Hello,

We sell cleaning equipment from a catalogue to schools, clinics, laboratories and small shops. Many of them can't find evening staff. We'd like to offer an autonomous floor scrubber with its own station. It should scrub and dry hard indoor floors among people and furniture, then go back by itself to charge, drain and refill. We expect to sell 2,000 a year as a middle-priced product.

It has to pass ordinary doors, so please keep it within 750 mm wide. It must turn round in an aisle of 1.1 m, and staff must see over it, so 1,150 mm high at most. Without water it should weigh no more than 140 kg.

It should clean at least 450 mm in one pass, travel at 1 m/s or more, hold at least 30 litres of clean water and work 3.5 hours on a charge. Somebody will refill it without emptying the dirty side, so it must carry 68 kg of water. Fully laden, and not scrubbing, it must climb ramps of 7 degrees and cross door strips and lift sills of 12 mm.

The station stands against a wall and may reach 300 mm into the room. Our customers have 230 V sockets, and G3/4 connections for water and drain. The machine works wet every day, with mild alkaline detergent. Caretakers must be able to take out whatever gets dirty daily without tools. It has to pass IEC 63327.

We are a sheet-metal and plastics firm. Assembly is by a small crew with hand tools, and we have no blanking presses for steel.

Kind regards

The designer's answer:

**What the brief comes down to**

The robot is planned at 122 kg empty, so it weighs 190 kg with 68 kg of water. Three cases size it:

- Ramp of 7°: 190 × 9.81 × sin 7° = 227 N, plus about 28 N of rolling drag, makes 255 N.
- Sill of 12 mm, taken from a standstill.
- Turning on the spot in 1.1 m, which limits how far the nose may stand ahead of the drive axle.

**Scrubbing 500 mm without a long nose**

1. *Two rollers, not discs.* Two rollers of 80 × 500 mm, 82 mm apart, take 162 mm of length. Two 225 mm discs for the minimum width take at least 225 mm, and more once they are staggered to overlap. They also throw no grit into a bin. The rollers turn in opposite senses, so their pulls on the robot largely cancel, and a drawer behind them catches the grit.
2. *Roller drive.* I estimate 115 N of floor pressure per roller, still to be tested. With friction 0.3 that needs 115 × 0.3 × 0.04 = 1.4 N·m. A 150 W motor with a 20:48 belt gives 1.5 N·m at 900 rpm. The motors lie above the deck, which keeps the ends short.
3. *Deck lift.* Four parallel links of 150 mm keep the deck level. A self-locking 500 N actuator with 50 mm stroke raises it; 10 mm is lost in the float, so the rollers rise 40 mm. The deck weighs about 12 kg, or 120 N. A spring on the rod lets the deck follow the floor by 10 mm each way.

**Moving 190 kg and turning on the spot**

4. *Two driven wheels at the rear and a castor in front.* A single driven and steered front wheel would carry a third of the weight. At friction 0.3 on a wet ramp it grips with about 186 N, below the 255 N needed. The two rear wheels carry two thirds and grip with about 370 N.
5. *Hub motors.* Each gives 12 N·m on a 170 mm tyre: 2 × 12 / 0.085 = 282 N. At 135 rpm the robot does 1.2 m/s.
6. *Sills.* Fully laden, each of the three wheels carries about 620 N. The 100 mm castor needs 620 × 32.5 / 38 = 530 N to mount 12 mm, and the drives push 706 N at peak. Each drive wheel then needs 620 N × 43.5 mm = 27 N·m of its 30 N·m peak.
7. *Sprung arms.* Each wheel hangs on a folded steel arm. A rubber buffer carries the weight, and a spring pushes the wheel down by up to 17 mm if the ground falls away. A tail castor, 18 mm off the floor, only prevents tipping.

**Getting the water back**

8. *A squeegee wider than the rollers.* It is 681.5 mm wide and swings 25° each way, so it follows the robot through turns. Its pivot lies 27 mm ahead of the drive axle. Two small wheels set the bend of the natural-rubber blades at 3 mm.
9. *Lifting by wire.* About 3 kg at 0.2 m, on a lever of 60 mm, needs some 100 N; the actuator gives 500 N. At work the wire hangs slack, so the squeegee floats. Its clamping slots are open to the rear: if it catches, it is pulled off instead of bending the arm.
10. *Suction.* Water rises about 0.86 m to the tank inlet. A solid column of that height would need 8.5 kPa, and the 300 W fan makes 11 kPa.

**Two tanks in a narrow body**

11. *Two upright tanks, one behind the other.* One tank of half the volume with a flexible partition would be lower, but it couldn't be refilled while the dirty side is full, and the partition would have to stand the suction. The tanks are rotomoulded HDPE, which suits large hollow pieces at this volume. The waste tank has 7 mm walls, the clean tank 5 mm, because suction loads its broad side with 0.386 × 0.454 × 11,000 = 1.9 kN. Beads stiffen both; the wall's sag and creep are still to be worked out.
12. *A steel frame carries everything.* The chassis is a 6 mm plate with four tube posts. Side beams between the posts bear a 3 mm tank tray, which has two cross beams welded under it. With 670 N of water, each beam sees 335 × 390 / 8 = 16 N·m, or 21 MPa in 20 × 20 × 2 tube; with only the clean tank full, the front one takes 335 × 172 / 100 = 576 N, or 36 MPa. Self-supporting covers would need thick walls and would tie every cosmetic change to strength. The frame is laser-cut, bent, sawn and welded, so it needs no press tools.
13. *Covers.* These are ABS, PC-ABS and PC mouldings with drafted screw wells. At 2,000 sets a year they save hand trimming, but the moulds are the largest tooling cost.

**Seeing shoes and table tops**

14. A lidar in a slot about 0.2 m above the floor finds walls and legs. On the lid it would look over low things. Two front cameras, two in shoulder pods and one at the tail look above and below its plane; six ultrasonic sensors find glass. The bumper contains a tape switch.
15. One contact of the stop button opens the main contactor's coil circuit, the other the motor drivers' enable line. The computer stays on.

**Power, and docking beside water**

16. The battery holds 28.8 V × 60 Ah = 1,728 Wh. For 3.5 hours the average draw may be 490 W.
17. In the station a steel shelf keeps mains parts above water parts. Its contact block floats on rubber mounts, and the robot's conical ports catch a nozzle 9 mm off centre. The contacts have power only while the robot presses the dock switch and asks for it.
18. Cables run along both sides of the battery, through grommets, with slack at deck, arms and lid. The suction hose stretches to follow the squeegee.

**Bought:** hub motors, roller motors, actuators, castors, battery, fan, pumps, valves, sensors, drivers, computer, charger, bearings and rollers.

**Making**

- Frame: laser-cut and bent S235, sawn tube; welded and powder-coated.
- Deck: stainless 304, because it is always wet.
- Shafts and stubs: turned stainless 303.
- Squeegee channel: die-cast aluminium, which gives the curve, hose spigot and bosses in one piece.
- Blades, flap and gaskets: die-cut.
- Bumper and station boot: compression-moulded EPDM.

**Assembly**

1. Weld and coat the frame; fit castors, actuators and king pin.
2. Build the deck on a bench, hook it on its float bar and pin the links.
3. Fit wheel arms and squeegee arm.
4. Fit battery, pump, valves and fan, then tray and tanks.
5. Fit bulkhead, top plate, electronics and harness.
6. Fit slot liner, lidar, front band, side panels, upper band, lid, rear cover, front shell, handle, pods and hatch.
7. Slide in rollers and bin, close the doors, fit the squeegee; calibrate and test wet.

For service, the front hatch opens onto the electronics, and the side doors onto rollers and bin.

**Check against the brief**

The model that follows lacks the changes asked for here. Those for water, running time, sill and detergent hold up its release, as does the buyer's answer on the waste tank.

- Width 750 mm: met, 681.5 mm.
- Aisle 1.1 m: met. The bumper's corner lies 202 mm across and 437 mm ahead of the axle's middle, so the circle is about 0.96 m.
- Height 1,150 mm: met as modelled, 1,012 mm over the knob. The taller tanks make it 1,064 mm; whether the larger battery fits into the 86 mm left is still to be checked.
- Mass 140 kg: met on the estimate of 121.7 kg, which lacks the larger battery and tanks; to be weighed with them.
- Cleaning width 450 mm: met, 500 mm.
- Speed 1 m/s: met, 1.2 m/s.
- Clean water 30 L: met, about 33 L up to the overflow.
- 68 kg of water: missed in normal use; the load is to be tested. The beams and drives worked out above carry the load, but the tanks hold that much only to the brim; in normal use overflow and float valve stop at about 60 L in all. Both tanks must grow by 8 L / (2 × 0.077 m²) = 52 mm in height, which makes the robot 1,064 mm high; tipping is then to be checked.
- 3.5 hours: missed by the sum; the draw is to be tested. It holds only at 490 W on average; rollers and fan at full rating draw more. At 1.4 N·m the rollers take 2 × 132 W and the fan 300 W, so the battery needs 564 × 3.5 = 1,974 Wh, plus the roller motors' losses and the measured draw of drives, pump and computer; that costs weight and room.
- Ramp 7°: to be tested with the larger battery. The force is 255 of 282 N as modelled. If the empty robot reaches 140 kg, it weighs 208 kg laden: 208 × 9.81 × sin 7° = 249 N, plus 31 N of drag, makes 280 N. The tail castor sinks 120 × tan 7° = 15 of its 18 mm; the squeeze of the wheels' buffers, which with their springs bear 680 × 100 / 85 = 800 N each on the level and more on the ramp, comes on top and must be worked out. Wet grip is to be tested. If the force falls short, the hub motors must be stronger.
- Sill 12 mm: the torque suffices at its peak only, and at 208 kg barely: 680 N × 43.5 mm = 29.6 of 30 N·m. The drive wheels also need friction of 43.5 / 73 = 0.6 at the edge, so the floor must be dry; to be tested. In the wet, at 0.3, it is missed: the robot must take sills with a run-up, whose speed and shocks are to be tested.
- Station 300 mm: met, 265 mm from wall to nozzle tips.
- 230 V and G3/4: met, by a fused 230 V inlet and G3/4 stubs on fill valve and drain pump.
- Wet work with alkaline detergent: missed by the deck's bearing housings, which are bare aluminium and must be stainless. Painted, zinc-plated, PC and other aluminium parts are to be tested in it.
- Drying, and docking by itself: to be tested; the fan's air flow at 8.5 kPa must be known first.
- Daily cleaning without tools: met for rollers, bin and squeegee, by thumb screws and knobs. Missed for the waste tank, which stays in and is rinsed through its 130 mm mouth. Lifting it out would take a frame top and covers that open above it, and hoses that part by hand, so I ask the buyer: is rinsing in place enough?
- IEC 63327: to be tested, once stopping distance and the reliability of the stop circuits are worked out.
- Middle price: not costed; parts, labour and moulds must be priced before release.

Weak spots still open: the float valve shuts the waste tank at about 27 L, so the robot may have to drain before its clean water is used up; once both tanks have grown by 4 L, 3 L of capacity must pass from the clean to the waste tank. A 20 mm sill is beyond it when both tanks are full. The stretch hose pulls on the squeegee at full swing, and its life is unproven; the pull must be calculated and the life tested.

design.py (build123d, millimetres) builds the pieces and their assembly, and ends with product, the parts list, where each made piece names the folder of its shop programs. Its other words: bodies: what moves as one, the first standing still; joins: how the copies of a body hold; joints: a tree, each at 0 in the pose drawn; stops: copies that meet at the end of a range; loops: pins that close a linkage; couples: gears, screws, belts and cables; rolls: how it runs on the floor; springs: their two ends; cables: drawn only; order: each copy with the way it comes from, and how far; show: about six seconds of the product at work; along: threaded on before the wire is fixed; carries: the load of its use; yearly: how many are made in a year; spec: the ratings, loads, sizes and flows of such a product; drives: what moves each axis; tools: tool points with their payload. Part 1 of 5:

FILE: design.py
"""Autonomous floor scrubber with its station. The nose points to -y, the robot's left side to +x."""

import math
from functools import cache

from build123d import *


# Skin: half plans (x, y) from nose to tail at the waist and at the shoulder; straight lines join them
WAIST_Z, SHOULDER_Z, SKIRT_Z, SKIRT_FLARE = 178, 900, 42, 0.02
BODY = (((0, -306), (104, -298), (196, -270), (260, -217), (289, -130), (295, -18), (294, 88), (285, 190), (251, 266), (186, 317), (96, 335), (0, 338)),
        ((0, -257), (84, -250), (150, -220), (198, -163), (223, -90), (232, 0), (236, 104), (236, 201), (222, 272), (175, 311), (95, 324), (0, 326)))
HOOP = ((*BODY[0][:7], (288, 215), (275, 335), (234, 427), (134, 471), (0, 480)),
        (*BODY[1][:7], (236, 215), (229, 320), (199, 402), (118, 445), (0, 455)))
LID = (((0, -256), (82, -249), (146, -221), (192, -165), (213, -92), (219, 0), (221, 104), (222, 203), (213, 273), (171, 309), (93, 320), (0, 322)),) * 2
ALL_ROUND, NOSE, FRONT, REAR, LEFT = (-11, 11), (-5, 5), (-8, 8), (5, 17), (3, 10)  # spans of the plan
WALL, THIN, BAND_WALL, SEAM = 3.5, 3, 4, 0.8
ROOT_R = 1  # inside corners between walls have half the wall as their radius; ribs and thin walls have this one
DARK_INSET = 4.5  # the dark panels and the upper band lie under the white covers

# Sloping edges: (height at y = 0, rise per mm of y)
SHELL_TOP, SHELL_ARM, BAND_TOP, BAND_FOOT, SHELF = (877, 0.19), (706, 0.47), (940, 0.045), (835, 0.1), (191, 0.05)
POD_SEAM = (1000, -1.44)
SLOT_ROOF, SLOT_CORNER_Y, LINER_HALF, DOOR_TOP, DOOR_REAR = 248, -138, 272, 184, 115

# Hatch, cameras, lights and sensors
HATCH_Z, HATCH_HALF, HATCH_R = (301, 734), (218, 194), 62
UPPER_EYE, LOWER_EYE, LOWER_EYE_TILT = (0, -279, 461), (0, -276, 414), 43
EYE_NOSE, EYE_BODY, HATCH_NOTCH_X = (86, 21, 3.2), (92, 22, 25), 42
LIDAR_Y, LIDAR_D, LIDAR_SCREWS = -265, 58, ((17, -10), (-17, -10), (0, 20))
LIGHT_X, LIGHT_Z, LIGHT_H = (194, 279), 138, 20
BUMPER_Z, BUMPER_PROUD = (43, 76), 11
BUMPER_LEAD = (-70, 60)  # the tape switch's lead passes the front band beside the castor's sweep
SONAR_D, FRONT_SONAR, SIDE_SONAR, REAR_SONAR = 18, (109, 136), (41, 357), (250, 190)
POD_AT, POD_LEAN, POD_RIDGE = (133, 835), 35, 29
LID_Z, LID_DEPTH, LID_CROWN = 963, 20, 24
CONTROLS_Y, KNOB_X, BUTTON_X = 205, 70, 144
HINGE_X, HINGE_Y, HINGE_W, LEAF_LENGTH, LID_OPEN = 80, 298, 40, 150, 80
DOCK_Y, DOCK_Z, DOCK_PAD, DOCK_PORT, DOCK_LINK, REAR_EYE = 405, (305, 505), (45, 445), (45, 335), (0, 385), (0, 485)
SWITCH_Z, RELEASE_Z, HOLDER_Z = 600, 660, 820  # main switch, brake release and the dump hose's holder on the tail

# Cover screws: (across, height) and the face of the frame that their wells land on
SHELL_SCREWS = (((105, 318), -272), ((100, 716), -212))
HATCH_PEGS = ((142, 324), (45, 716))
BAND_SCREWS = (((125, 60), -280), ((210, 60), -238))
BAND_TAB_W, BAND_TAB_Z = 30, 46  # the nose plate's tabs behind the front band: width and lower end
REAR_SCREWS = (((140, 300), 306), ((135, 845), 303))
PANEL_SCREWS = ((-20, 600), (-20, 790), (215, 400), (215, 835))
TOP_SCREWS = ((140, -160), (160, 250))
LINER_SCREWS = ((70, -245), (200, -200))
LID_SCREWS = ((90, -190), (165, -40), (165, 130), (135, 258))
POD_SCREWS = ((147, 835), (164, 811))
DOOR_MAGNETS, DOOR_PEGS = ((-113, 174), (95, 174), (95, 100)), ((62, 174), (95, 137))
HANDLE_SCREWS, GRIP_SCREWS = (8.7, 10.4), (9.5,)  # places along the hoop's plan
LID_FEET = ((40, -205),)
SPRUE_HOLES = {"shell": (0, 632), "panel": (-48, 560), "band": (0, 62), "front": (0, 60), "station": (0, 285)}  # the sprues are drilled out here
WELL_FLOOR, WELL_D, BOSS_D, PILOT_D, STUD_SEAT = 3, 9.5, 8, 3.3, 4
TOP_WELL_D, TOP_HOLE_D, TOP_WASHER = 15, 5.5, (4.3, 12, 1)  # the upper band may stray by 0.75 each way on its screws, under large washers
SHUT_OFF_LEAN = math.tan(math.radians(4))  # of the edges along which cavity and core shut on each other

# Frame
CHASSIS_Z, CHASSIS_T, HANGER_X = 262, 6, 272
CHASSIS_TOP = CHASSIS_Z + CHASSIS_T
POST_X, POST_Y, POST = 208, (-20, 215), (20, 40, 2)
RAIL_X, RAIL_Y, RAIL, BEAM, BEAM_Y = 135, (-188, 200), 30, 20, (20, 120)
TRAY_Z, TRAY_T, TOP_Z, TOP_T, HOOP_T = 450, 3, 914, 4, 6
TRAY_TOP, TOP_FACE = TRAY_Z + TRAY_T, TOP_Z + TOP_T
TRAY_SCREWS, HOOP_SCREWS, HANDLE_ARM_Y = ((POST_X, 30), (POST_X, 165)), ((POST_X, 312), (POST_X, 334)), (POST_Y[1] + POST[1] / 2, 346)
BULKHEAD_Y, BULKHEAD_T, BULKHEAD_FOOT, BULKHEAD_TIE, FOOT_T = -173, 4, (156, -190), (20, 464), 4
BRACKET_SCREWS = ((20, 513), (20, 377))

# Running gear
AXLE_Y, WHEEL_D, WHEEL_W, TRACK, RIM_R = 155, 170, 50, 460, 65  # the robot stands on these wheels and the front castor; they bear two thirds of it
ARM_X, ARM_W, ARM_TOP, ARM_PIVOT, ARM_STOP, DROOP, SPRING_Y = 172.5, 42.5, 115, (255, 87), 25, 10, 170
CHEEK_X, SPRING_SEAT_T, SPRING_SEAT_H, BUFFER = (146, 195), 2, 6, (20, 15)
CASTOR_Y, CASTOR_Z, CASTOR_D, CASTOR_TRAIL, CASTOR_HOLES = (-230, 255), 122, 100, 20, 23
TAIL_Z, TAIL_D, TAIL_TRAIL, TAIL_CLEAR = 88, 50, 20, 18  # the tail castor hangs clear of the floor and only keeps the robot from tipping

# Brush deck; y is counted from the deck's middle
DECK_Y, ROLLER_Y, ROLLER_D, ROLLER_W = -54, 41, 80, 500  # both rollers, their idlers and the bin lie within the side doors
ROLLER_Z, DECK_TOP, DECK_EDGE, DECK_HALF, END_X, END_T, MOTOR_Z = ROLLER_D / 2, 99, 20, 88, 256, 5, 139  # the motor's height suits a belt of 318
END_FACE, DECK_FOOT, ROLLER_FLOAT = END_X + END_T, 12, 2.2
PULLEY_TEETH, BELT_PITCH, BELT_W, BELT_X = (20, 48), 3, 9, 264.5
MOTOR_PCD, HOUSING_PCD = 38, 45
THUMB_SCREWS, FLAP_SCREWS, GUARD_SCREWS, COVER_SCREWS = ((-72, 106), (-40, 106)), ((-70, 25), (-28, 25)), ((9, 20), (77, 20)), ((12, 111), (21, 88))
GUARD_X, BIN_Y, BIN_W, BIN_LIP, BIN_SCREW_Z, BIN_DRAINS = 278, 100, 33, 76, 106, tuple(range(-210, 211, 60))
MANIFOLD, JETS, FEED_X = 15, tuple(range(-225, 226, 50)), -90
MANIFOLD_Y, MANIFOLD_TOP = -DECK_HALF - MANIFOLD / 2, 92  # it wets the floor just ahead of the front roller
LINK, LINK_DROP, LINK_Z, LINK_X, TOWER_X = 150, 22, (146, 191), 57.5, 56
LINK_ROOT_Y = DECK_Y + math.sqrt(LINK ** 2 - LINK_DROP ** 2)
LIFT_Y, LIFT_STROKE, FLOAT, BAR, BAR_Z, ROD_Z = -115, 50, 10, 20, 140, 200

# Squeegee, as it stands when lowered
PIVOT_Y, PIVOT_Z, RAISED, OVER, SLACK, SWING = 128, 125, 7.5, 2, 3.3, 25
SQUEEGEE_W, CHANNEL_HALF, CHANNEL_Z, CHANNEL_WALL, BLADE_T = 681.5, 322, (21, 58), 3, 3
FRONT_ARC, REAR_ARC = (-469, 830), (-186, 593)  # centre y and radius of the channel's two faces
BLADE_SCREW_X, BLADE_SCREW_Z, SPIGOT_Y, KNOB_AT, SUPPORT_SCREW = (50, 125, 195), 38, 384, (60, 382), (84, 377)
CARRIER_Z, STRIP_Z, SUPPORT, SUPPORT_D = 66, 104, (105, 418, 21), 36  # the blades bend 3 until the support wheels carry
WIRE_Y, WIRE_ROD_Z, WIRE_FOOT_Y, WIRE_ARM = 163, 258, 190, 60  # the wire hangs close to the king pin, so a full swing takes up only 1.6 of its slack
BUFFER_AT, BRIDGE_X, CENTRING_Z, ANCHOR_Y = (268, 119), 121, 238, 16

# Battery, water and air
BATTERY, BATTERY_Y, STRAP_X, PAD_GAP = (360, 165, 150), 7.5, 60, 2  # foam pads of 3 fill the gaps round the battery
STRAP_SCREWS = ((STRAP_X, -96), (STRAP_X, 111))
TANK, TANK_Y, TANK_WALLS, NECK_D, NECK_H, TANK_MOUTH = (386, 223, 454), (-52, 177), (5, 7), 160, 20, 130  # the waste tank bears 11 kPa of vacuum
TANK_PLAY, NECK_GASKET, NECK_WELL_Z = 3, (182, 18), 919  # the tanks may stray by 1 %; foam rings hold them down and seal the wells round their necks
FAN_AT, FAN_FEET, SUCTION_AT, PIPE_Z, EXHAUST_AT, EXHAUST_Z = (-110, 172), 84, (60, 242), (436, 842), (-15, 226), (215, 365)
FLOAT_CAGE, FLOAT_BALL, FLOAT_RISE = 52, 38, 36
FEED_AT, FILL_AT, DRAIN_AT, DUMP_AT, LEVEL_SWITCHES = (130, -110), (-130, -110), (120, 200), (-55, 248), ((45, -125), (110, 150))
OVERFLOW_AT, OVERFLOW_Z, OVERFLOW_D = (-58, -112), (250, 885), 25
BASE_UNITS = {"Pump": ((-140, -125), 110), "Solenoid valve": ((95, -125), 50), "Drain valve": (DRAIN_AT, 70), "Charge diode": ((125, 262), 84)}  # middle, screw spacing
FILTER_AT, FILTER_SPAN = (232, 10), 50  # it hangs under the chassis, behind the left door
FILTER_SCREWS = [(FILTER_AT[0], FILTER_AT[1] + way * FILTER_SPAN / 2) for way in (1, -1)]
WAY_D, CABLE_WAYS, CLIP_Y, CLIP_Z = 36, ((225, -90), (228, 70)), (-125, 70), 222
BULKHEAD_WAYS = ((-45, 440), (45, 440), (149, 359))

# Electronics on the bulkhead: middle (x, z), screw spacing
BAY_UNITS = {"Computer": ((86, 650), 140), "Wheel driver": ((-103, 530), 110), "Cleaning driver": ((103, 525), 110), "Converter": ((-118, 405), 90),
             "Contactor": ((105, 400), 62), "Fuse": ((105, 325), 84), "Fuse block": ((0, 315), 84), "Busbar": ((-105, 315), 84)}
CASES = {"Computer": (80, 40, 5, 2), "Wheel driver": (70, 34, 4, 2), "Cleaning driver": (70, 34, 4, 2), "Converter": (56, 30, 3, 1), "Charger": (130, 70, 3, 1)}  # height, thickness, sockets in a row, rows
STUDS = {"Fuse": (2, 48), "Charge diode": (2, 48), "Fuse block": (6, 60), "Busbar": (5, 56)}  # terminals, and their span
BOARD, BOARD_AT, BOARD_HOLES, BOARD_LIFT = (150, 100, 1.6), (-85, 637), (70, 45), 8
HEADERS = {"supply": (-54, -41), "stop": (-33, -41), "water": (-10, -41), "lights": (13, -41), "actuators": (45, -41),
           "levels": (-52, 41), "controls": (-24, 41), "sonars": (20, 41), "CAN": (52, 41), "dock": (62, 12)}
DISPLAY_AT, DISPLAY_SPAN = (0, 876), 212

# Station
STATION, STATION_Y, STATION_R = (304, 140, 562), 600, 26
BLOCK, BLOCK_Z, BLOCK_PROUD, BLOCK_DEPTH, BOOT, NICHE, NICHE_Z, NICHE_DEPTH = (230, 272), 378, 35, 18, (218, 236), (262, 300), 368, 22
STATION_DOOR, STATION_WINDOW, STATION_SLOT, STATION_KEY, STATION_KEY_Y = ((634, 726), (33, 173)), (160, 50, 180), (98, 5, 534), (84, 24), 638
FRAME_Y, FRAME_T, BACK_T, EARTH_STUDS, STATION_MAGNETS = 628, 4, 3, ((-125, 440), (-128, 425)), ((660, 65), (660, 141))
FRAME_SCREWS, BLOCK_MOUNTS, PILLARS = ((120, 40), (120, 200), (120, 540)), ((85, 290), (85, 466)), ((125, 110), (125, 500))
BLOCK_WAYS, MOUNT, WALL_FEET, WALL_GAP = ((333, 140, 46), (387, 130, 36)), (15, 30), ((100, 60), (100, 520)), 60
SHELF_Z, SHELF_T, SHELF_SCREW, SHELF_WAY = 360, 2, (120, 395), (0, 715)  # all mains parts lie above this shelf, all water below it
INLET_AT, INLET, INLET_SPAN = (-105, 395), (27, 30.6), 36
STATION_UNITS = {"Charger": ((0, 477), 210), "Fill valve": ((-DOCK_PORT[0], 180), 60), "Drain pump": ((DOCK_PORT[0], 180), 80)}
COOLER, COOLER_AT, COOLER_BORE, COOLER_PITCH = (80, 15), (0, 503), 76, 71.5  # a standard 80 mm fan draws the charger's heat out through the back
STATION_BOARD, STATION_BOARD_AT, STATION_BOARD_HOLES = (80, 60, 1.6), (80, 694), (35, 25)
STATION_HEADERS = {"supply": (-19, -24), "switch": (-4, -24), "valve": (8, -24), "pump": (20, -24), "link": (-16, 24), "key": (5, 24), "fan": (-22, -6)}

SIDES = (1, -1)
X, Y, Z = Vector(1, 0, 0), Vector(0, 1, 0), Vector(0, 0, 1)
CUT, KEEP, ASIDE = Mode.SUBTRACT, Mode.INTERSECT, Mode.PRIVATE
FAR = 1200


# ---------------------------------------------------------------- features

def point(axis, level, u, v):
    """A corner (u, v) of a sketch across that axis: (y, z) for X, (x, z) for Y, (x, y) for Z."""
    return Vector(level, u, v) if axis == X else Vector(u, level, v) if axis == Y else Vector(u, v, level)


def contour(axis, level, corners):
    """A closed outline through corners (u, v) or (u, v, radius)."""
    spots, runs, edges = [point(axis, level, *c[:2]) for c in corners], [], []
    for k, (here, corner) in enumerate(zip(spots, corners)):
        radius = corner[2] if len(corner) > 2 else 0
        back, on = (spots[k - 1] - here).normalized(), (spots[(k + 1) % len(spots)] - here).normalized()
        half = math.radians(back.get_angle(on)) / 2
        reach = radius / math.tan(half)
        runs.append((here + back * reach, radius and here + (back + on).normalized() * radius * (1 / math.sin(half) - 1), here + on * reach))
    for k, (start, middle, end) in enumerate(runs):
        if isinstance(middle, Vector):
            edges.append(Edge.make_three_point_arc(start, middle, end))
        if (end - runs[(k + 1) % len(runs)][0]).length > 1e-5:
            edges.append(Edge.make_line(end, runs[(k + 1) % len(runs)][0]))
    return Wire(edges)


def rectangle(u0, u1, v0, v1, radius=0):
    return [(u0, v0, radius), (u1, v0, radius), (u1, v1, radius), (u0, v1, radius)]


def centred(u, v, width, height, radius=0):
    return rectangle(u - width / 2, u + width / 2, v - height / 2, v + height / 2, radius)


def mirrored(half):
    """Corners for u > 0, completed by their mirror images."""
    return [*half, *((-c[0], *c[1:]) for c in reversed(half) if c[0])]


def both(spots):
    return [(side * s[0], *s[1:]) for s in spots for side in SIDES]


def circle_of(count, radius, start=0):
    return [(radius * math.cos(a := math.radians(start + 360 * k / count)), radius * math.sin(a)) for k in range(count)]


def hexagon(flats):
    return circle_of(6, flats / math.sqrt(3))


def pad(axis, start, end, corners, mode=Mode.ADD):
    """Extrudes an outline along the axis."""
    return extrude(Face(contour(axis, start, corners)), amount=end - start, dir=axis, mode=mode)


def taper(axis, start, first, end, last, mode=Mode.ADD):
    """A drafted pad from one outline to another."""
    return add(Solid.make_loft([contour(axis, start, first), contour(axis, end, last)], ruled=True), mode=mode)


def rod(axis, start, end, at, d, end_d=None, mode=Mode.ADD):
    """A round or drafted boss along the axis."""
    base = Plane(point(axis, start, *at), z_dir=axis * (end - start))
    return add(Solid.make_cone(d / 2, end_d / 2, abs(end - start), base) if end_d else Solid.make_cylinder(d / 2, abs(end - start), base), mode=mode)


def holes(axis, start, end, spots, d):
    add([Solid.make_cylinder(d / 2, abs(end - start), Plane(point(axis, start, *at), z_dir=axis * (end - start))) for at in spots], mode=CUT)


def drilled(jig):
    """Holes (mouth, direction, diameter, depth) that are drilled in a jig."""
    add([Solid.make_cylinder(d / 2, depth, Plane(at, z_dir=way)) for at, way, d, depth in jig], mode=CUT)


def turned(profile, mode=Mode.ADD):
    """Revolves corners (radius, z) about Z."""
    return revolve(Face(contour(Y, 0, profile)), Axis.Z, mode=mode)


def bend_radius(t):
    return t if t < 5 else 7.5


def fold(axis, start, end, path, t):
    """A bent strip: one face follows the path, the sheet lies to its left (to its right if t < 0)."""
    inner = bend_radius(abs(t))
    ways = [(Vector(*b) - Vector(*a)).normalized() for a, b in zip(path, path[1:])]
    near, far = [], []
    for k, spot in enumerate(path):
        before, after = ways[max(k - 1, 0)], ways[min(k, len(ways) - 1)]
        shift = Z.cross(before + after) * (t / (1 + before.dot(after)))
        turn = before.cross(after).Z * t
        radii = (0, 0) if abs(turn) < 1e-6 else (inner + abs(t), inner) if turn > 0 else (inner, inner + abs(t))
        near.append((*spot, radii[0]))
        far.append((spot[0] + shift.X, spot[1] + shift.Y, radii[1]))
    return pad(axis, start, end, near + far[::-1])


def fold_pair(start, end, path, t):
    """A strip bent about Y on the left side, and its mirror image."""
    for side in SIDES:
        fold(Y, start, end, [(side * x, z) for x, z in path], side * t)


def apart(middle, spacing):
    """The two screws of a unit with a foot at each end."""
    return [(middle[0] + side * spacing / 2, middle[1]) for side in SIDES]


def around(middle, spots):
    return [(middle[0] + u, middle[1] + v) for u, v in spots]


def square_of(half_u, half_v):
    return both([(half_u, half_v), (half_u, -half_v)])


def level(slope, y):
    return slope[0] + slope[1] * y


def under(slope, drop=0, mode=KEEP):
    """All that lies under a sloping edge."""
    return pad(X, -FAR, FAR, [(-600, -FAR), (600, -FAR), (600, level(slope, 600) - drop), (-600, level(slope, -600) - drop)], mode)


def edges_on(body, axis, height):
    """The edges that lie in a plane across the axis, or on a sloping edge."""
    wanted = lambda spot: level(height, spot.Y) if isinstance(height, tuple) else height
    return body.edges().filter_by(lambda edge: all(abs((edge @ s).dot(axis) - wanted(edge @ s)) < 0.01 for s in (0, 0.4, 0.8)))


def lowered(slope, drop):
    return slope[0] - drop, slope[1]


def facing(at, way, across=None):
    """The place at that point whose z points that way."""
    return Plane(at, x_dir=across, z_dir=way).location


def hollowed(outside, room, jig=()):
    """A moulding: what the cavity forms, less what the core forms, less the holes drilled afterwards."""
    with BuildPart() as piece:
        add(outside)
        add(room, mode=CUT)
        if jig:
            drilled(jig)
    return piece.part


def other_hand(part):
    with BuildPart() as piece:
        add(part)
        mirror(about=Plane.YZ, mode=Mode.REPLACE)
    return piece.part


# ---------------------------------------------------------------- skin

@cache
def plan_curve(half):
    """A closed cubic spline through a half plan and its mirror image: points and slopes."""
    spots = [complex(*p) for p in mirrored(half)]
    slopes, count = [0] * len(spots), len(spots)
    for _ in range(30):
        slopes = [(3 * (spots[(k + 1) % count] - spots[k - 1]) - slopes[k - 1] - slopes[(k + 1) % count]) / 4 for k in range(count)]
    return spots, slopes


def skin_point(t, z, inset=0, plans=BODY):
    """Point and outward direction at place t of the plan (0 the nose, 11 the tail) and height z."""
    share, k, s = max(z - WAIST_Z, 0) / (SHOULDER_Z - WAIST_Z), math.floor(t), t % 1
    spot = way = 0
    for half, weight in zip(plans, (1 - share, share)):
        spots, slopes = plan_curve(half)
        a, b, p, q = spots[k % 22], spots[(k + 1) % 22], slopes[k % 22], slopes[(k + 1) % 22]
        spot += weight * ((1 + 2 * s) * (1 - s) ** 2 * a + s * (1 - s) ** 2 * p + s * s * (3 - 2 * s) * b + s * s * (s - 1) * q)
        way += weight * (6 * s * (s - 1) * (a - b) + (1 - s) * (1 - 3 * s) * p + s * (3 * s - 2) * q)
    out = -1j * way / abs(way)
    spot += out * (SKIRT_FLARE * max(WAIST_Z - z, 0) * (plans != LID) - inset)
    return Vector(spot.real, spot.imag, z), Vector(out.real, out.imag, 0)


def on_skin(z, x=None, y=None, inset=0, plans=BODY):
    """Point and normal of the skin: on the front at x, or on the left side at y."""
    low, high = (-5, 5) if y is None else (0, 11)
    for _ in range(40):
        t = (low + high) / 2
        spot, out = skin_point(t, z, inset, plans)
        low, high = (t, high) if (spot.X < x if y is None else spot.Y < y) else (low, t)
    return spot, Z.cross(out).cross(skin_point(t, z + 1, inset, plans)[0] - spot).normalized()


def ring_poles(inset, height, drop, plans):
    """The skin's outline at a height, or on a sloping edge: four poles for each stretch of the plan."""
    slope = height if isinstance(height, tuple) else (height, 0)

    def spot(t):
        found = skin_point(t, slope[0], inset, plans)[0]
        for _ in range(4):
            found = skin_point(t, level(slope, found.Y) - drop, inset, plans)[0]
        return Vector(found.X, found.Y, level(slope, found.Y) - drop)

    knots = [(spot(t), (spot(t + 0.01) - spot(t - 0.01)) / 0.06) for t in range(-11, 12)]
    return [(a, a + p, b - q, b) for (a, p), (b, q) in zip(knots, knots[1:])]


def ring(inset, height, drop=0, plans=BODY, span=ALL_ROUND):
    """That outline as a wire; a span of it is closed by its chord."""
    arcs = [Edge.make_bezier(*p) for p in (ring_poles(inset, height, drop, plans) * 2)[span[0] + 11:span[1] + 11]]
    return Wire(arcs if span == ALL_ROUND else [*arcs, Edge.make_line(arcs[-1] @ 1, arcs[0] @ 0)])


@cache
def skin(inset, low, high, span, plans=BODY):
    return Solid.make_loft([ring(inset, z, 0, plans, span) for z in sorted({low, min(max(WAIST_Z, low), high), high})], ruled=True)


def crowned(slope, steps, plans=BODY, span=ALL_ROUND):
    """A body through sections (inset, drop) under a sloping edge."""
    return Solid.make_loft([ring(inset, slope, drop, plans, span) for inset, drop in steps], ruled=True)


def domed(slope, steps, plans):
    """A body whose flank is one smooth curve with the poles (inset, drop)."""
    rows = [ring_poles(inset, slope, drop, plans) for inset, drop in steps]
    caps = [Face(ring(inset, slope, drop, plans)) for inset, drop in (steps[0], steps[-1])]
    return Solid(Shell([*(Face.make_bezier_surface([list(row[k]) for row in rows]) for k in range(22)), *caps])).fix()


def well_bore(axis, at, foot, mouth, d=WELL_D, hole=4.5):
    """The inside of a screw well, with the hole in its floor; foot is where it lands on the frame."""
    way = math.copysign(1, mouth - foot)
    rod(axis, foot + way * WELL_FLOOR, mouth, at, d, d + abs(mouth - foot) * 0.03, CUT)
    rod(axis, foot - way, foot + way * (WELL_FLOOR + 1), at, hole, mode=CUT)


def well_wall(axis, at, foot, mouth, d=WELL_D):
    rod(axis, foot, mouth, at, d + 4.5, d + 4.5 + abs(mouth - foot) * 0.03, CUT)


def screw_boss(at, tip, root, depth, axis=Z):
    """A boss for a tapping screw, taken from the core's room."""
    way = math.copysign(1, root - tip)
    rod(axis, tip, root, at, BOSS_D - 0.4, BOSS_D - 0.4 + abs(root - tip) * 0.02, CUT)
    rod(axis, tip - way, tip + way * depth, at, PILOT_D + 0.1, PILOT_D + 0.1 - (depth + 1) * 0.018)


# ---------------------------------------------------------------- covers
# Each *_form gives a moulding's outside (the cavity) and its room (the core).

def hatch_outline(grow):
    return mirrored([(HATCH_HALF[0] + grow, HATCH_Z[0] - grow, HATCH_R + grow), (HATCH_HALF[1] + grow, HATCH_Z[1] + grow, HATCH_R + grow)])


def hatch_bevel(first, last):
    """A plug along y whose rim slopes from one (grow, inset) of the hatch's outline to another."""
    def section(grow, inset=None, y=None):
        rows = [[edge.position_at(k / 8) for k in range(9)] for edge in contour(Y, 0, hatch_outline(grow)).order_edges()]
        return Wire([Edge.make_spline([Vector(p.X, y, p.Z) if y else on_skin(p.Z, x=p.X, inset=inset)[0] for p in row], parameters=list(range(9))) for row in rows])
    return Solid.make_loft([section(first[0] + 4, y=-400), section(*first), section(*last), section(last[0] - 2, y=-100)], ruled=True)


def peg_seat(at):
    """Where a hatch peg's rubber sleeve begins."""
    return on_skin(at[1], x=abs(at[0]))[0].Y + 10


def front_shell_form():
    arm_end = (POD_SEAM[0] - SHELL_ARM[0]) / (SHELL_ARM[1] - POD_SEAM[1])
    rebate = hatch_bevel((13, -2), (1, 3.6)) - skin(5.4, 200, 800, NOSE)
    rebate_back = hatch_bevel((15, 1.4), (4.4, 6.6)) - skin(8.6, 200, 800, NOSE)
    with BuildPart() as outside:
        add(skin(0, 200, 1000, FRONT))
        under(SHELL_TOP)
        add(rebate, mode=CUT)
        taper(Y, -302, rectangle(-36, 36, 289, 310, 2), -294.5, rectangle(-33, 33, 294, 306, 1), CUT)  # finger notch
        for at, foot in SHELL_SCREWS:
            for spot in both([at]):
                well_bore(Y, spot, foot, -300)
        for spot in both(HATCH_PEGS):
            rod(Y, peg_seat(spot) + 13, -320, spot, 10, 10.8, CUT)
    with BuildPart() as room:
        add(skin(WALL, 190, 1010, FRONT))
        add(rebate_back, mode=CUT)
        taper(Y, -302, rectangle(-40, 40, 285, 311, 4), -291.3, rectangle(-36, 36, 291, 308, 3), CUT)
        for at, foot in SHELL_SCREWS:
            for spot in both([at]):
                well_wall(Y, spot, foot, -299)
        for spot in both(HATCH_PEGS):
            rod(Y, peg_seat(spot) + 12, -319, spot, 14.4, 15.6, CUT)
        window = [(84, 311, 8), (84, 338, 8), (188, 338, 40), (178, 604, 40)]  # service opening
        taper(Y, -330, mirrored(window), -120, mirrored([(x + 3, z + (3 if z > 500 else -3), r) for x, z, r in window]))
        pad(X, -FAR, FAR, [(-400, 100), (-400, 243), (-54, 255, 38), (8, level(SHELL_ARM, 8), 75), (arm_end, level(SHELL_ARM, arm_end)),
                           (-20, level(POD_SEAM, -20)), (500, level(POD_SEAM, -20)), (500, 100)])
    return outside.part, room.part


SHELL_JIG = [(point(Y, -303, *SPRUE_HOLES["shell"]), Y, 12, 42)]


def make_front_shell():
    return hollowed(*front_shell_form(), SHELL_JIG)


def eye_place(at, tilt=0):
    """A depth camera's face, looking ahead and down."""
    return facing(at, (0, -math.cos(math.radians(tilt)), -math.sin(math.radians(tilt))), X)


def eye_window(place, nose, way, wall):
    """The opening for a camera's nose in a wall that stands aslant to the mould's pull."""
    face = Plane(place).offset(-wall / 2)
    lean = [wall * abs(way.dot(v) / way.dot(face.z_dir)) for v in (face.x_dir, face.y_dir)]
    sizes = {-9: [n + 0.6 + more for n, more in zip(nose, lean)], 9: [n + 1.6 + more for n, more in zip(nose, lean)]}
    return Solid.make_loft([Pos(way * at) * face.location * contour(Z, 0, centred(0, 0, *size, size[1] / 2)) for at, size in sizes.items()], ruled=True)


def hatch_form():
    def recesses(grow):
        slant = math.tan(math.radians(LOWER_EYE_TILT))
        brow = lambda y: LOWER_EYE[2] + (LOWER_EYE[1] - y + grow / math.cos(math.radians(LOWER_EYE_TILT))) / slant
        upper = taper(Y, -293, centred(0, UPPER_EYE[2] + 1, 172 + 6 * grow, 46 + 2 * grow, 22 + grow), UPPER_EYE[1] + grow, centred(0, UPPER_EYE[2], 94 + 2 * grow, 26 + 2 * grow, 12 + grow), ASIDE)
        lower = taper(Y, -297, rectangle(-74 - 1.4 * grow, 74 + 1.4 * grow, 314 - 3.3 * grow, brow(-297), 7 + grow), -266 + grow, rectangle(-49 - 0.5 * grow, 49 + 0.5 * grow, 397, brow(-266 + grow), 2), ASIDE)
        add([upper, lower], mode=CUT)

    with BuildPart() as outside:
        add(skin(1.5, 200, 800, NOSE))
        pad(Y, -400, -100, hatch_outline(0), KEEP)
        for side in SIDES:
            pad(Y, -400, -100, centred(side * HATCH_NOTCH_X, HATCH_Z[1], 8, 3, 1), CUT)
        recesses(0)
        fillet(edges_on(outside, Y, UPPER_EYE[1]), THIN / 2)
    with BuildPart() as room:
        add(skin(5, 190, 810, NOSE))
        recesses(THIN)
        fillet(room.edges(Select.NEW), THIN / 2)
        for spot in both(HATCH_PEGS):
            rod(Y, peg_seat(spot) + 9, -320, spot, 4, 4.8, CUT)
        add(eye_window(eye_place(UPPER_EYE), EYE_NOSE, Y, THIN))
        add(eye_window(eye_place(LOWER_EYE, LOWER_EYE_TILT), EYE_NOSE, Y, THIN))
        pad(Y, -120, 500, centred(0, 500, FAR, FAR))
    return outside.part, room.part


def make_hatch():
    return hollowed(*hatch_form())


def sonar_seats(z, inset=0, sides=SIDES, **where):
    spot, out = on_skin(z, inset=inset, **where)
    return [(Vector(side * spot.X, spot.Y, spot.Z), Vector(side * out.X, out.Y, out.Z)) for side in sides]


FRONT_SONARS = sonar_seats(FRONT_SONAR[1], x=FRONT_SONAR[0])
SIDE_SONARS = sonar_seats(SIDE_SONAR[1], DARK_INSET, y=SIDE_SONAR[0])
REAR_SONARS = sonar_seats(REAR_SONAR[1], y=REAR_SONAR[0])


def sonar_holes(seats):
    return [(spot + out * 2, -out, SONAR_D + 2, 9) for spot, out in seats]


def side_panel_form():
    post_face = POST_X + POST[0] / 2
    with BuildPart() as outside:
        add(skin(DARK_INSET, 180, 900, ALL_ROUND))
        pad(X, 100, 400, [(SLOT_CORNER_Y, DOOR_TOP + SEAM), (230, DOOR_TOP + SEAM), (230, 715, 10), (340, 725), (340, level(BAND_FOOT, 340) - SEAM),
                          (-66, level(BAND_FOOT, -66) - SEAM), (-66, 420), (-90, 275, 10), (SLOT_CORNER_Y, 262)], KEEP)
        for spot in PANEL_SCREWS:
            well_bore(X, spot, post_face, 280)
        for spot in POD_SCREWS:
            rod(X, 220, 260, spot, PILOT_D - 0.2, PILOT_D + 0.5, CUT)
        rod(X, 220, 260, (POD_AT[0] - 8, POD_AT[1] - 10), 10, 11, CUT)  # camera lead
    with BuildPart() as room:
        add(skin(DARK_INSET + THIN, 150, 950, ALL_ROUND))
        for spot in PANEL_SCREWS:
            well_wall(X, spot, post_face, 279)
        for spot in POD_SCREWS:
            rod(X, 224, 245, spot, BOSS_D - 0.4, BOSS_D, CUT)
        pad(X, -400, 150, centred(0, 500, FAR, FAR))
    return outside.part, room.part


PANEL_JIG = [*sonar_holes(SIDE_SONARS[:1]), (point(X, 292, *SPRUE_HOLES["panel"]), -X, 10, 44)]


@cache
def make_left_panel():
    return hollowed(*side_panel_form(), PANEL_JIG)


def make_right_panel():
    return other_hand(make_left_panel())


def side_door_form():
    with BuildPart() as outside:
        add(skin(0, 20, 260, LEFT))
        pad(X, 200, 400, [(SLOT_CORNER_Y + SEAM, SKIRT_Z), (-38, SKIRT_Z), (-34, SKIRT_Z + 4, 3), (12, SKIRT_Z + 4, 3), (16, SKIRT_Z), (DOOR_REAR - SEAM, SKIRT_Z),
                          (DOOR_REAR - SEAM, DOOR_TOP), (SLOT_CORNER_Y + SEAM, DOOR_TOP)], KEEP)
    with BuildPart() as room:
        add(skin(WALL, 10, 270, (2, 11)))
        for spot in DOOR_MAGNETS:  # hollow magnet posts
            inside = on_skin(spot[1], y=spot[0], inset=WALL)[0].X
            rod(X, HANGER_X + 3, inside + 2, spot, 12, 12.6, CUT)
            rod(X, HANGER_X, inside, spot, 7.6, 7.1)
        for spot in DOOR_PEGS:  # they stand in the hanger's holes and bear the door
            rod(X, HANGER_X - CHASSIS_T + 0.5, 294, spot, 4.6, 5.1, CUT)
        pad(X, -400, 240, centred(0, 150, FAR, 400))
    return outside.part, room.part


@cache
def make_left_door():
    return hollowed(*side_door_form())


def make_right_door():
    return other_hand(make_left_door())


def light_outline(grow, side=1):
    (inner, outer), half = LIGHT_X, LIGHT_H / 2 + grow
    corners = [(inner - grow, LIGHT_Z - half, half - 0.5), (outer + grow / 4, LIGHT_Z - half, 4), (outer + grow / 4, LIGHT_Z + half, 4), (inner - grow, LIGHT_Z + half, half - 0.5)]
    return [(side * x, z, r) for x, z, r in corners]


def slot_wall(back):
    """The swept-back wall of the lidar slot in plan, moved back by so much; all that lies behind it."""
    return mirrored([(300, 400), (300, SLOT_CORNER_Y + 3 + back), (46 + back / 2, -243 + back, 9 - back / 2), (26 + back / 2, -222 + back, 22)])


def front_band_form():
    with BuildPart() as outside:
        add(Solid.make_loft([ring(0, 20, span=NOSE), *(ring(inset, SHELF, drop, span=NOSE) for inset, drop in ((0, 4), (1.2, 1.2), (4, 0)))], ruled=True))
        for side in SIDES:
            taper(Y, -300, light_outline(0.8, side), -140, light_outline(-0.8, side), CUT)
        for at, foot in BAND_SCREWS:
            for spot in both([at]):
                well_bore(Y, spot, foot - STUD_SEAT, -310)
    with BuildPart() as room:
        add(Solid.make_loft([ring(WALL, 10), ring(WALL, SHELF, WALL)], ruled=True))
        fillet(edges_on(room, Z, lowered(SHELF, WALL)), WALL / 2)
        for at, foot in BAND_SCREWS:
            for spot in both([at]):
                well_wall(Y, spot, foot - STUD_SEAT, -309)
        pad(Z, 150, 300, slot_wall(7))
        pad(X, -FAR, FAR, [(-400, -100), (-400, SKIRT_Z - 2), (SLOT_CORNER_Y, SKIRT_Z + 0.5), (SLOT_CORNER_Y, 300), (500, 300), (500, -100)])
    return outside.part, room.part


FRONT_JIG = [*sonar_holes(FRONT_SONARS), *((point(Y, -311, *at), Y, 6, 13) for at in (SPRUE_HOLES["front"], BUMPER_LEAD))]  # the bumper covers the last two


def make_front_band():
    return hollowed(*front_band_form(), FRONT_JIG)


def light_lens_form():
    face = skin(1.6, 100, 170, NOSE) & Solid.make_loft([contour(Y, -300, light_outline(-2.6)), contour(Y, -160, light_outline(-1))], ruled=True)
    with BuildPart() as outside:
        add(skin(WALL + 0.1, 101, 171, NOSE))
        taper(Y, -300, light_outline(4), -168, light_outline(5.4), KEEP)
        add(face)
    with BuildPart() as room:
        add(skin(5.3, 70, 177, NOSE))
        pad(Y, -172, 400, centred(0, LIGHT_Z, FAR, 200))
    return outside.part, room.part


@cache
def make_left_lens():
    return hollowed(*light_lens_form())


def make_right_lens():
    return other_hand(make_left_lens())


def bumper_form():
    low, high = BUMPER_Z
    with BuildPart() as outside:
        add(Solid.make_loft([ring(inset - BUMPER_PROUD, z, span=NOSE) for inset, z in ((2, low), (0, low + 2), (0, high - 2.5), (2.5, high))], ruled=True))
    with BuildPart() as ends:
        pad(Y, SLOT_CORNER_Y - 8, 500, centred(0, 60, FAR, 200))
        pad(X, -FAR, FAR, rectangle(-400, SLOT_CORNER_Y - 1, low - 1, high + 1, 7), CUT)
    with BuildPart() as room:
        add(skin(3.5 - BUMPER_PROUD, low + 5, high - 5, NOSE))
        taper(Y, -400, centred(0, 60, 548, 200), -100, centred(0, 60, 560, 200), KEEP)
        add(skin(-0.1, 0, 170, NOSE))
        add(ends.part)
    return outside.part, room.part


def make_bumper():
    return hollowed(*bumper_form())


def slot_liner_form():
    roof = SLOT_ROOF + THIN
    with BuildPart() as plan:
        extrude(Face(ring(DARK_INSET, roof)), amount=150, both=True)
        pad(Y, SLOT_CORNER_Y - 14, 0, centred(0, roof, 580, 280))
    with BuildPart() as outside:
        taper(Z, 170, slot_wall(1.2), roof + 20, slot_wall(-1))
        pad(Z, SLOT_ROOF, roof + 21, centred(0, 0, FAR, FAR))
        fillet(outside.edges(Select.NEW), THIN / 2)
        under(SHELF, -SEAM, CUT)
        add(plan.part, mode=KEEP)
        holes(Z, SLOT_ROOF - 1, roof + 1, [(0, LIDAR_Y)], LIDAR_D + 2)
    with BuildPart() as room:
        taper(Z, 100, slot_wall(5.9), roof + 1, slot_wall(2.7))
        pad(Z, roof, 400, centred(0, 0, FAR, FAR))
        for spot in both(LINER_SCREWS):
            screw_boss(spot, CHASSIS_Z, roof - 1, 11)
        pad(Y, SLOT_CORNER_Y - SEAM, 500, centred(0, 250, FAR, 400))
        for side in SIDES:  # the wall's ends lean with the side panels
            pad(Y, -500, 500, [(side * x, z) for x, z in ((LINER_HALF, roof), (LINER_HALF + (roof - 100) * SHUT_OFF_LEAN, 100), (400, 100), (400, roof))])
    return outside.part, room.part


def make_slot_liner():
    return hollowed(*slot_liner_form())


def dock_holes(start, end):
    """For water ports, contacts and the infrared link, on the robot and on the station."""
    for spots, d in ((both([DOCK_PORT]), PORT_THREAD), (both([DOCK_PAD]), 8.5), ([DOCK_LINK], 16)):
        holes(Y, start, end, spots, d)


def rear_cover_form():
    def dock(grow):
        return (Y, 300, rectangle(-118 - grow, 118 + grow, DOCK_Z[0] - 16 - grow, DOCK_Z[1] + 30 + grow, 34 + grow), DOCK_Y + grow, rectangle(-92 - grow, 92 + grow, DOCK_Z[0] - grow, DOCK_Z[1] + grow, 24 + grow))

    with BuildPart() as outside:
        add(skin(0, 20, 900, REAR))
        taper(*dock(0))  # docking boss
        fillet(outside.edges(Select.NEW), WALL / 2)
        fillet(edges_on(outside, Y, DOCK_Y), 1.5 * WALL)
        for at, foot in REAR_SCREWS:
            for spot in both([at]):
                well_bore(Y, spot, foot, 345)
        dock_holes(DOCK_Y - 5, DOCK_Y + 1)
        taper(Y, DOCK_Y - 5, centred(*REAR_EYE, POD_NOSE[0] + 0.6, POD_NOSE[1] + 0.6, 8.8), DOCK_Y + 1, centred(*REAR_EYE, POD_NOSE[0] + 1, POD_NOSE[1] + 1, 9), CUT)
        for z, d in ((SWITCH_Z, 22), (RELEASE_Z, 16), (HOLDER_Z, 8.2)):
            rod(Y, 320, 345, (0, z), d, d + 0.5, CUT)
        for x, z in both([(160, 345 + 14 * k) for k in range(6)]):  # cooling air for the fan's motor
            taper(Y, 300, centred(x, z, 50, 5, 2.5), 345, centred(x, z, 51.5, 6.5, 3.25), CUT)
    with BuildPart() as room:
        add(skin(WALL, 0, 950, REAR))
        taper(*dock(-WALL))
        fillet(room.edges(Select.NEW), 1.5 * WALL)
        fillet(edges_on(room, Y, DOCK_Y - WALL), WALL / 2)
        for at, foot in REAR_SCREWS:
            for spot in both([at]):
                well_wall(Y, spot, foot, 344)
        pad(X, -FAR, FAR, [(500, -100), (500, SKIRT_Z - 4), (DOOR_REAR, SKIRT_Z), (DOOR_REAR, DOOR_TOP), (163, DOOR_TOP + 3, 46), (222, 742, 32), (290, 750), (290, FAR), (-500, FAR), (-500, -100)])
        tongue = lambda grow: mirrored([(FAR, FAR), (FAR, 746 + 2 * grow), (160 + grow, 746 + 2 * grow, 20), (160 + grow, 858 + grow, 12)])
        taper(Y, 200, tongue(0), 500, tongue(6))
        notch = [(284, -50), (284, 62, 4), (258, 62, 6), (258, 112, 20), (190, 160, 20), (155, 195, 12), (125, 200, 15), (108, 280, 25)]  # way for squeegee and hoses
        taper(Y, 200, mirrored([(x + 1, z + 1, *r) for x, z, *r in notch]), 500, mirrored([(x - 3, z - 3, *r) for x, z, *r in notch]))
    return outside.part, room.part


def make_rear_cover():
    return hollowed(*rear_cover_form(), sonar_holes(REAR_SONARS))


HINGE_TAB_Y = HINGE_Y - 8
HINGE_SCREWS = both([(HINGE_X - 11, 938), (HINGE_X + 11, 938)])

def upper_band_form():
    with BuildPart() as outside:
        add(crowned(BAND_TOP, ((DARK_INSET, 160), (DARK_INSET, 2), (DARK_INSET + 2, 0))))
        for spot in both(TOP_SCREWS):
            well_bore(Z, spot, TOP_FACE, 960, TOP_WELL_D, TOP_HOLE_D)
        for y in TANK_Y:  # wells round the tanks' necks catch what is spilt
            rod(Z, NECK_WELL_Z + WALL, 970, (0, y), NECK_D + 18, NECK_D + 20, CUT)
        fillet(edges_on(outside, Z, NECK_WELL_Z + WALL), WALL / 2)
        for y in TANK_Y:
            rod(Z, NECK_WELL_Z - 1, NECK_WELL_Z + WALL + 1, (0, y), NECK_D + 6, NECK_D + 6.4, CUT)
    with BuildPart() as room:
        add(crowned(BAND_TOP, ((DARK_INSET + BAND_WALL, 170), (DARK_INSET + BAND_WALL, BAND_WALL))))
        for spot in both(TOP_SCREWS):
            well_wall(Z, spot, TOP_FACE, 959, TOP_WELL_D)
        for y in TANK_Y:
            rod(Z, NECK_WELL_Z, 969, (0, y), NECK_D + 25, NECK_D + 27, CUT)
        fillet(edges_on(room, Z, lowered(BAND_TOP, BAND_WALL)), BAND_WALL / 2)
        under(BAND_FOOT, mode=Mode.ADD)
        for x, y in both([(HINGE_X, HINGE_TAB_Y + 1.5)]):
            taper(Z, 900, centred(x, y, HINGE_W + 6, 8, 1), 970, centred(x, y, HINGE_W + 4, 6, 1))
        rod(Z, 900, 970, (0, 292), 14, 12)  # lid cable
        flare = 2 * (TOP_FACE - 800) * SHUT_OFF_LEAN
        for side in SIDES:  # the handle's arms pass here
            taper(Z, 800, centred(side * 215, 288, 46 + flare, 74 + flare), TOP_FACE + 0.5, centred(side * 215, 288, 46, 74))
        under(BAND_TOP)
    return outside.part, room.part


BAND_JIG = [*((Vector(x, 330, z), -Y, 11, 22) for x, z in HINGE_SCREWS), (point(Z, 956, *SPRUE_HOLES["band"]), -Z, 12, 22)]


def make_upper_band():
    return hollowed(*upper_band_form(), BAND_JIG)


# The lid lies flat in its own coordinates, its parting line at z = 0
LID_PLACE = Pos(0, 0, LID_Z) * Rot(math.degrees(math.atan(BAND_TOP[1])), 0, 0)
CONTROL_HOLES = ((KNOB_X, 22), (-BUTTON_X, 16), (BUTTON_X, 16))
LID_JIG = [(Vector(-KNOB_X, CONTROLS_Y, LID_CROWN + 1), -Z, 22, THIN + 2)]  # the knob's hole takes the sprue away
LEAF_HOLES = both([(11, HINGE_Y - 42), (11, HINGE_Y - LEAF_LENGTH + 10)])
LEAF_SCREWS = both(around((HINGE_X, 0), LEAF_HOLES))


def lid_top_form():
    with BuildPart() as outside:
        add(domed((LID_CROWN, 0), ((-0.2, 28), (0.4, 12), (0, 3), (12, 0), (44, 0)), LID))
        for x, d in CONTROL_HOLES:
            holes(Z, LID_CROWN - 5, LID_CROWN + 1, [(x, CONTROLS_Y)], d)
    with BuildPart() as room:
        add(domed((LID_CROWN, 0), ((2.8, 28.5), (3.4, 13), (3, 5.6), (12.5, THIN), (44, THIN)), LID))
        for spot in both(LID_SCREWS):
            screw_boss(spot, 0, LID_CROWN - 1, 19)
        for y in (-120, -10, 100):  # ribs
            taper(Z, 10, centred(0, y, 300, 1.4, 0.6), LID_CROWN - 1, centred(0, y, 320, 1.9, 0.6), CUT)
            fillet(room.edges(Select.NEW), ROOT_R)
        pad(Z, -100, 0, centred(0, 0, FAR, FAR))
    return outside.part, room.part


def make_lid_top():
    return hollowed(*lid_top_form(), LID_JIG)


def lid_base_form():
    with BuildPart() as outside:
        add(crowned((0, 0), ((14, LID_DEPTH), (0.6, 2.5), (0.3, -3)), LID))
        for spot in both(LID_SCREWS):
            well_bore(Z, spot, 0, -LID_DEPTH - 1)
        holes(Z, -LID_DEPTH - 1, -10, LEAF_SCREWS, 4.5)
        holes(Z, -LID_DEPTH - 1, -10, [(0, 292)], 12)  # cable
        for side in SIDES:  # hinge slots
            taper(Z, -30, centred(side * HINGE_X, 310, HINGE_W + 4, 52), 5, centred(side * HINGE_X, 310, HINGE_W + 2, 50), CUT)
    with BuildPart() as room:
        add(crowned((0, 0), ((15.5, LID_DEPTH - THIN), (3.6, 1.5), (3.3, -4)), LID))
        for spot in both(LID_SCREWS):
            well_wall(Z, spot, 0.01, -LID_DEPTH + 1)
        fillet(edges_on(room, Z, THIN - LID_DEPTH), THIN / 2)
        for x, y in both(apart((HINGE_X, HINGE_Y - 120), HINGE_W + 8)):  # ribs beside the hinges' straps
            taper(Z, 1 - LID_DEPTH, centred(x, y, 2, 200, 0.6), THIN + 8 - LID_DEPTH, centred(x, y, 1.6, 190, 0.6), CUT)
            fillet(room.edges(Select.NEW), ROOT_R)
        pad(Z, 0, 100, centred(0, 0, FAR, FAR))
    return outside.part, room.part


def make_lid_base():
    return hollowed(*lid_base_form())


def hoop_spots(places, inset):
    return both([tuple(round(v) for v in tuple(skin_point(t, TOP_FACE, inset, HOOP)[0])[:2]) for t in places])


HANDLE_BOSSES, GRIP_BOSSES = hoop_spots(HANDLE_SCREWS, 12), hoop_spots(GRIP_SCREWS, 26)
RIM, GRIP_END = 17, (304, 895)


def below_handle():
    pad(X, -FAR, FAR, [(-400, 500), (-400, 1100), (-70 + SEAM, level(POD_SEAM, -70)), (155, level(SHELL_ARM, 155)), (400, level(SHELL_ARM, 400), 120), (520, 918), (520, 500)])


def handle_boss(spot):
    top = level(SHELL_TOP, spot[1])
    screw_boss(spot, TOP_FACE + HOOP_T, top - 1.5, top - TOP_FACE - HOOP_T - 5)


def handle_shell_form():
    with BuildPart() as rim:
        under(SHELL_TOP, -8, Mode.ADD)
        under(SHELL_TOP, THIN, CUT)
        pad(Z, 800, 1100, mirrored([(260, 500), (260, 252), (231, 252), (205, 306)]), KEEP)
        add(skin(RIM, 790, 1110, REAR, HOOP), mode=CUT)
    with BuildPart() as outside:
        add(crowned(SHELL_TOP, ((0, 200), (0, 3.2), (0.8, 1), (2.6, 0)), HOOP, REAR))
    with BuildPart() as room:
        wall = add(skin(WALL, 600, 1010, REAR, HOOP)).shell()
        add(rim.part, mode=CUT)
        fillet(edges_on(room, Z, lowered(SHELL_TOP, THIN)).filter_by(lambda edge: wall.distance_to(edge @ 0.5) < 0.01), THIN / 2)
        for spot in HANDLE_BOSSES:
            handle_boss(spot)
        below_handle()
    return outside.part, room.part


POD_HOLES = [(Vector(side * 256, y, z), -X * side, d, 22) for y, z, d in (*((*s, 4.5) for s in POD_SCREWS), (POD_AT[0] - 8, POD_AT[1] - 10, 10)) for side in SIDES]


def make_handle_shell():
    return hollowed(*handle_shell_form(), POD_HOLES)


def handle_grip_form():
    with BuildPart() as outside:
        add(crowned(SHELL_TOP, ((RIM + 0.6, 120), (RIM + 0.6, 0.4)), HOOP, (7, 15)))
        add(crowned(SHELL_TOP, ((52, 130), (42, 16), (39.5, 8.5), (34, 3.2), (26, 0.6), (22, -2)), HOOP, (6, 16)), mode=CUT)
    with BuildPart() as room:
        add(crowned(SHELL_TOP, ((-5, 140), (5, 3.4)), HOOP, (7, 15)))
        add(crowned(SHELL_TOP, ((50.7, 150), (39, 16.5), (37, 10.2), (32.5, 5.8), (25.5, 3.6), (21, 0)), HOOP, (6, 16)), mode=CUT)
        for spot in GRIP_BOSSES:
            handle_boss(spot)
        below_handle()
        pad(X, -FAR, FAR, [(-500, 600), *((GRIP_END[0] + (GRIP_END[1] - z) * SHUT_OFF_LEAN, z) for z in (600, 1100)), (-500, 1100)])  # its ends lean with the body's back
    return outside.part, room.part


GRIP_HOLES = [(Vector(side * 110, 390, 934), Y, 8, 24) for side in SIDES]


def make_handle_grip():
    return hollowed(*handle_grip_form(), GRIP_HOLES)


# The left pod's own axes: x down its length, y across it to the rear, z out of the shoulder
_root, _out = on_skin(POD_AT[1], y=POD_AT[0], plans=HOOP)
_down = Vector(0, math.sin(math.radians(POD_LEAN)), -math.cos(math.radians(POD_LEAN)))
POD = Plane(_root, x_dir=_down - _out * _down.dot(_out), z_dir=_out)
POD_FOOT, POD_PEAK, POD_WALL, POD_NOSE = (-34, 32), -5, 2.5, (52, 17, 2.55)


def pod_slope(foot, along, up):
    """A plane on the pod's front or rear slope, so far up from its foot."""
    climb = Vector(0, POD_PEAK - foot, POD_RIDGE + 3).normalized()
    normal = X.cross(climb) * (1 if foot < 0 else -1)
    return Plane(POD.location * facing(Vector(along, foot, -3) + climb * up, normal, X))


POD_EYE, POD_BACK = pod_slope(POD_FOOT[0], -6, 25).location, pod_slope(POD_FOOT[1], 0, 0)


def pod_wedge(inset):
    front, rear = POD_FOOT[0] + 1.35 * inset, POD_FOOT[1] - 1.55 * inset
    ends = [Wire.make_polygon([(a, front, -3), (b, POD_PEAK + 0.085 * inset, POD_RIDGE - 1.4 * inset), (c, rear, -3)])
            for a, b, c in ((-74 + 1.6 * inset, -55 + 0.9 * inset, -47 + 0.4 * inset), (43 - 0.4 * inset, 47 - 0.9 * inset, 72 - 1.8 * inset))]
    return POD.location * Solid.make_loft(ends, ruled=True)


def pod_well_floor(spot):
    return round(on_skin(spot[1], y=spot[0], plans=HOOP)[0].X + 3)


def pod_form():
    with BuildPart() as outside:
        add(pod_wedge(0))
        fillet([e for e in outside.edges() if POD.to_local_coords(e.center()).Z > 5 and POD.to_local_coords(e.center()).Y < 0], 2)
        for spot in POD_SCREWS:
            rod(X, pod_well_floor(spot), 290, spot, 9, 10, CUT)
    with BuildPart() as room:
        add(pod_wedge(POD_WALL))
        fillet([e for e in room.edges() if POD.to_local_coords(e.center()).Z > 5], ROOT_R)
        for spot in POD_SCREWS:
            rod(X, 230, 289, spot, 12.6, 14.2, CUT)
        add(eye_window(POD_EYE, POD_NOSE, -X, POD_WALL))
        add(skin(-0.18, 700, 950, ALL_ROUND, HOOP))
    return outside.part, room.part


POD_JIG = [(point(X, 285, *spot), -X, 4.5, 55) for spot in POD_SCREWS]


@cache
def make_left_pod():
    return hollowed(*pod_form(), POD_JIG)


def make_right_pod():
    return other_hand(make_left_pod())


def make_pod_cover():
    with BuildPart() as cover:
        pad(Z, 0, 1.5, [(-47.5, -6.5, 1), (68.5, -6.5, 1), (48, -47, 2), (-54.5, -47, 2)])
    return cover.part


# ---------------------------------------------------------------- frame
# In sheet, holes of 3, 4, 5, 6 and 8 are tapped.

ACTUATORS = ((0, LIFT_Y), (0, WIRE_Y))
FAN_MOUNTS = around(FAN_AT, circle_of(3, FAN_FEET, 90))
POSTS = both([(POST_X, y) for y in POST_Y])
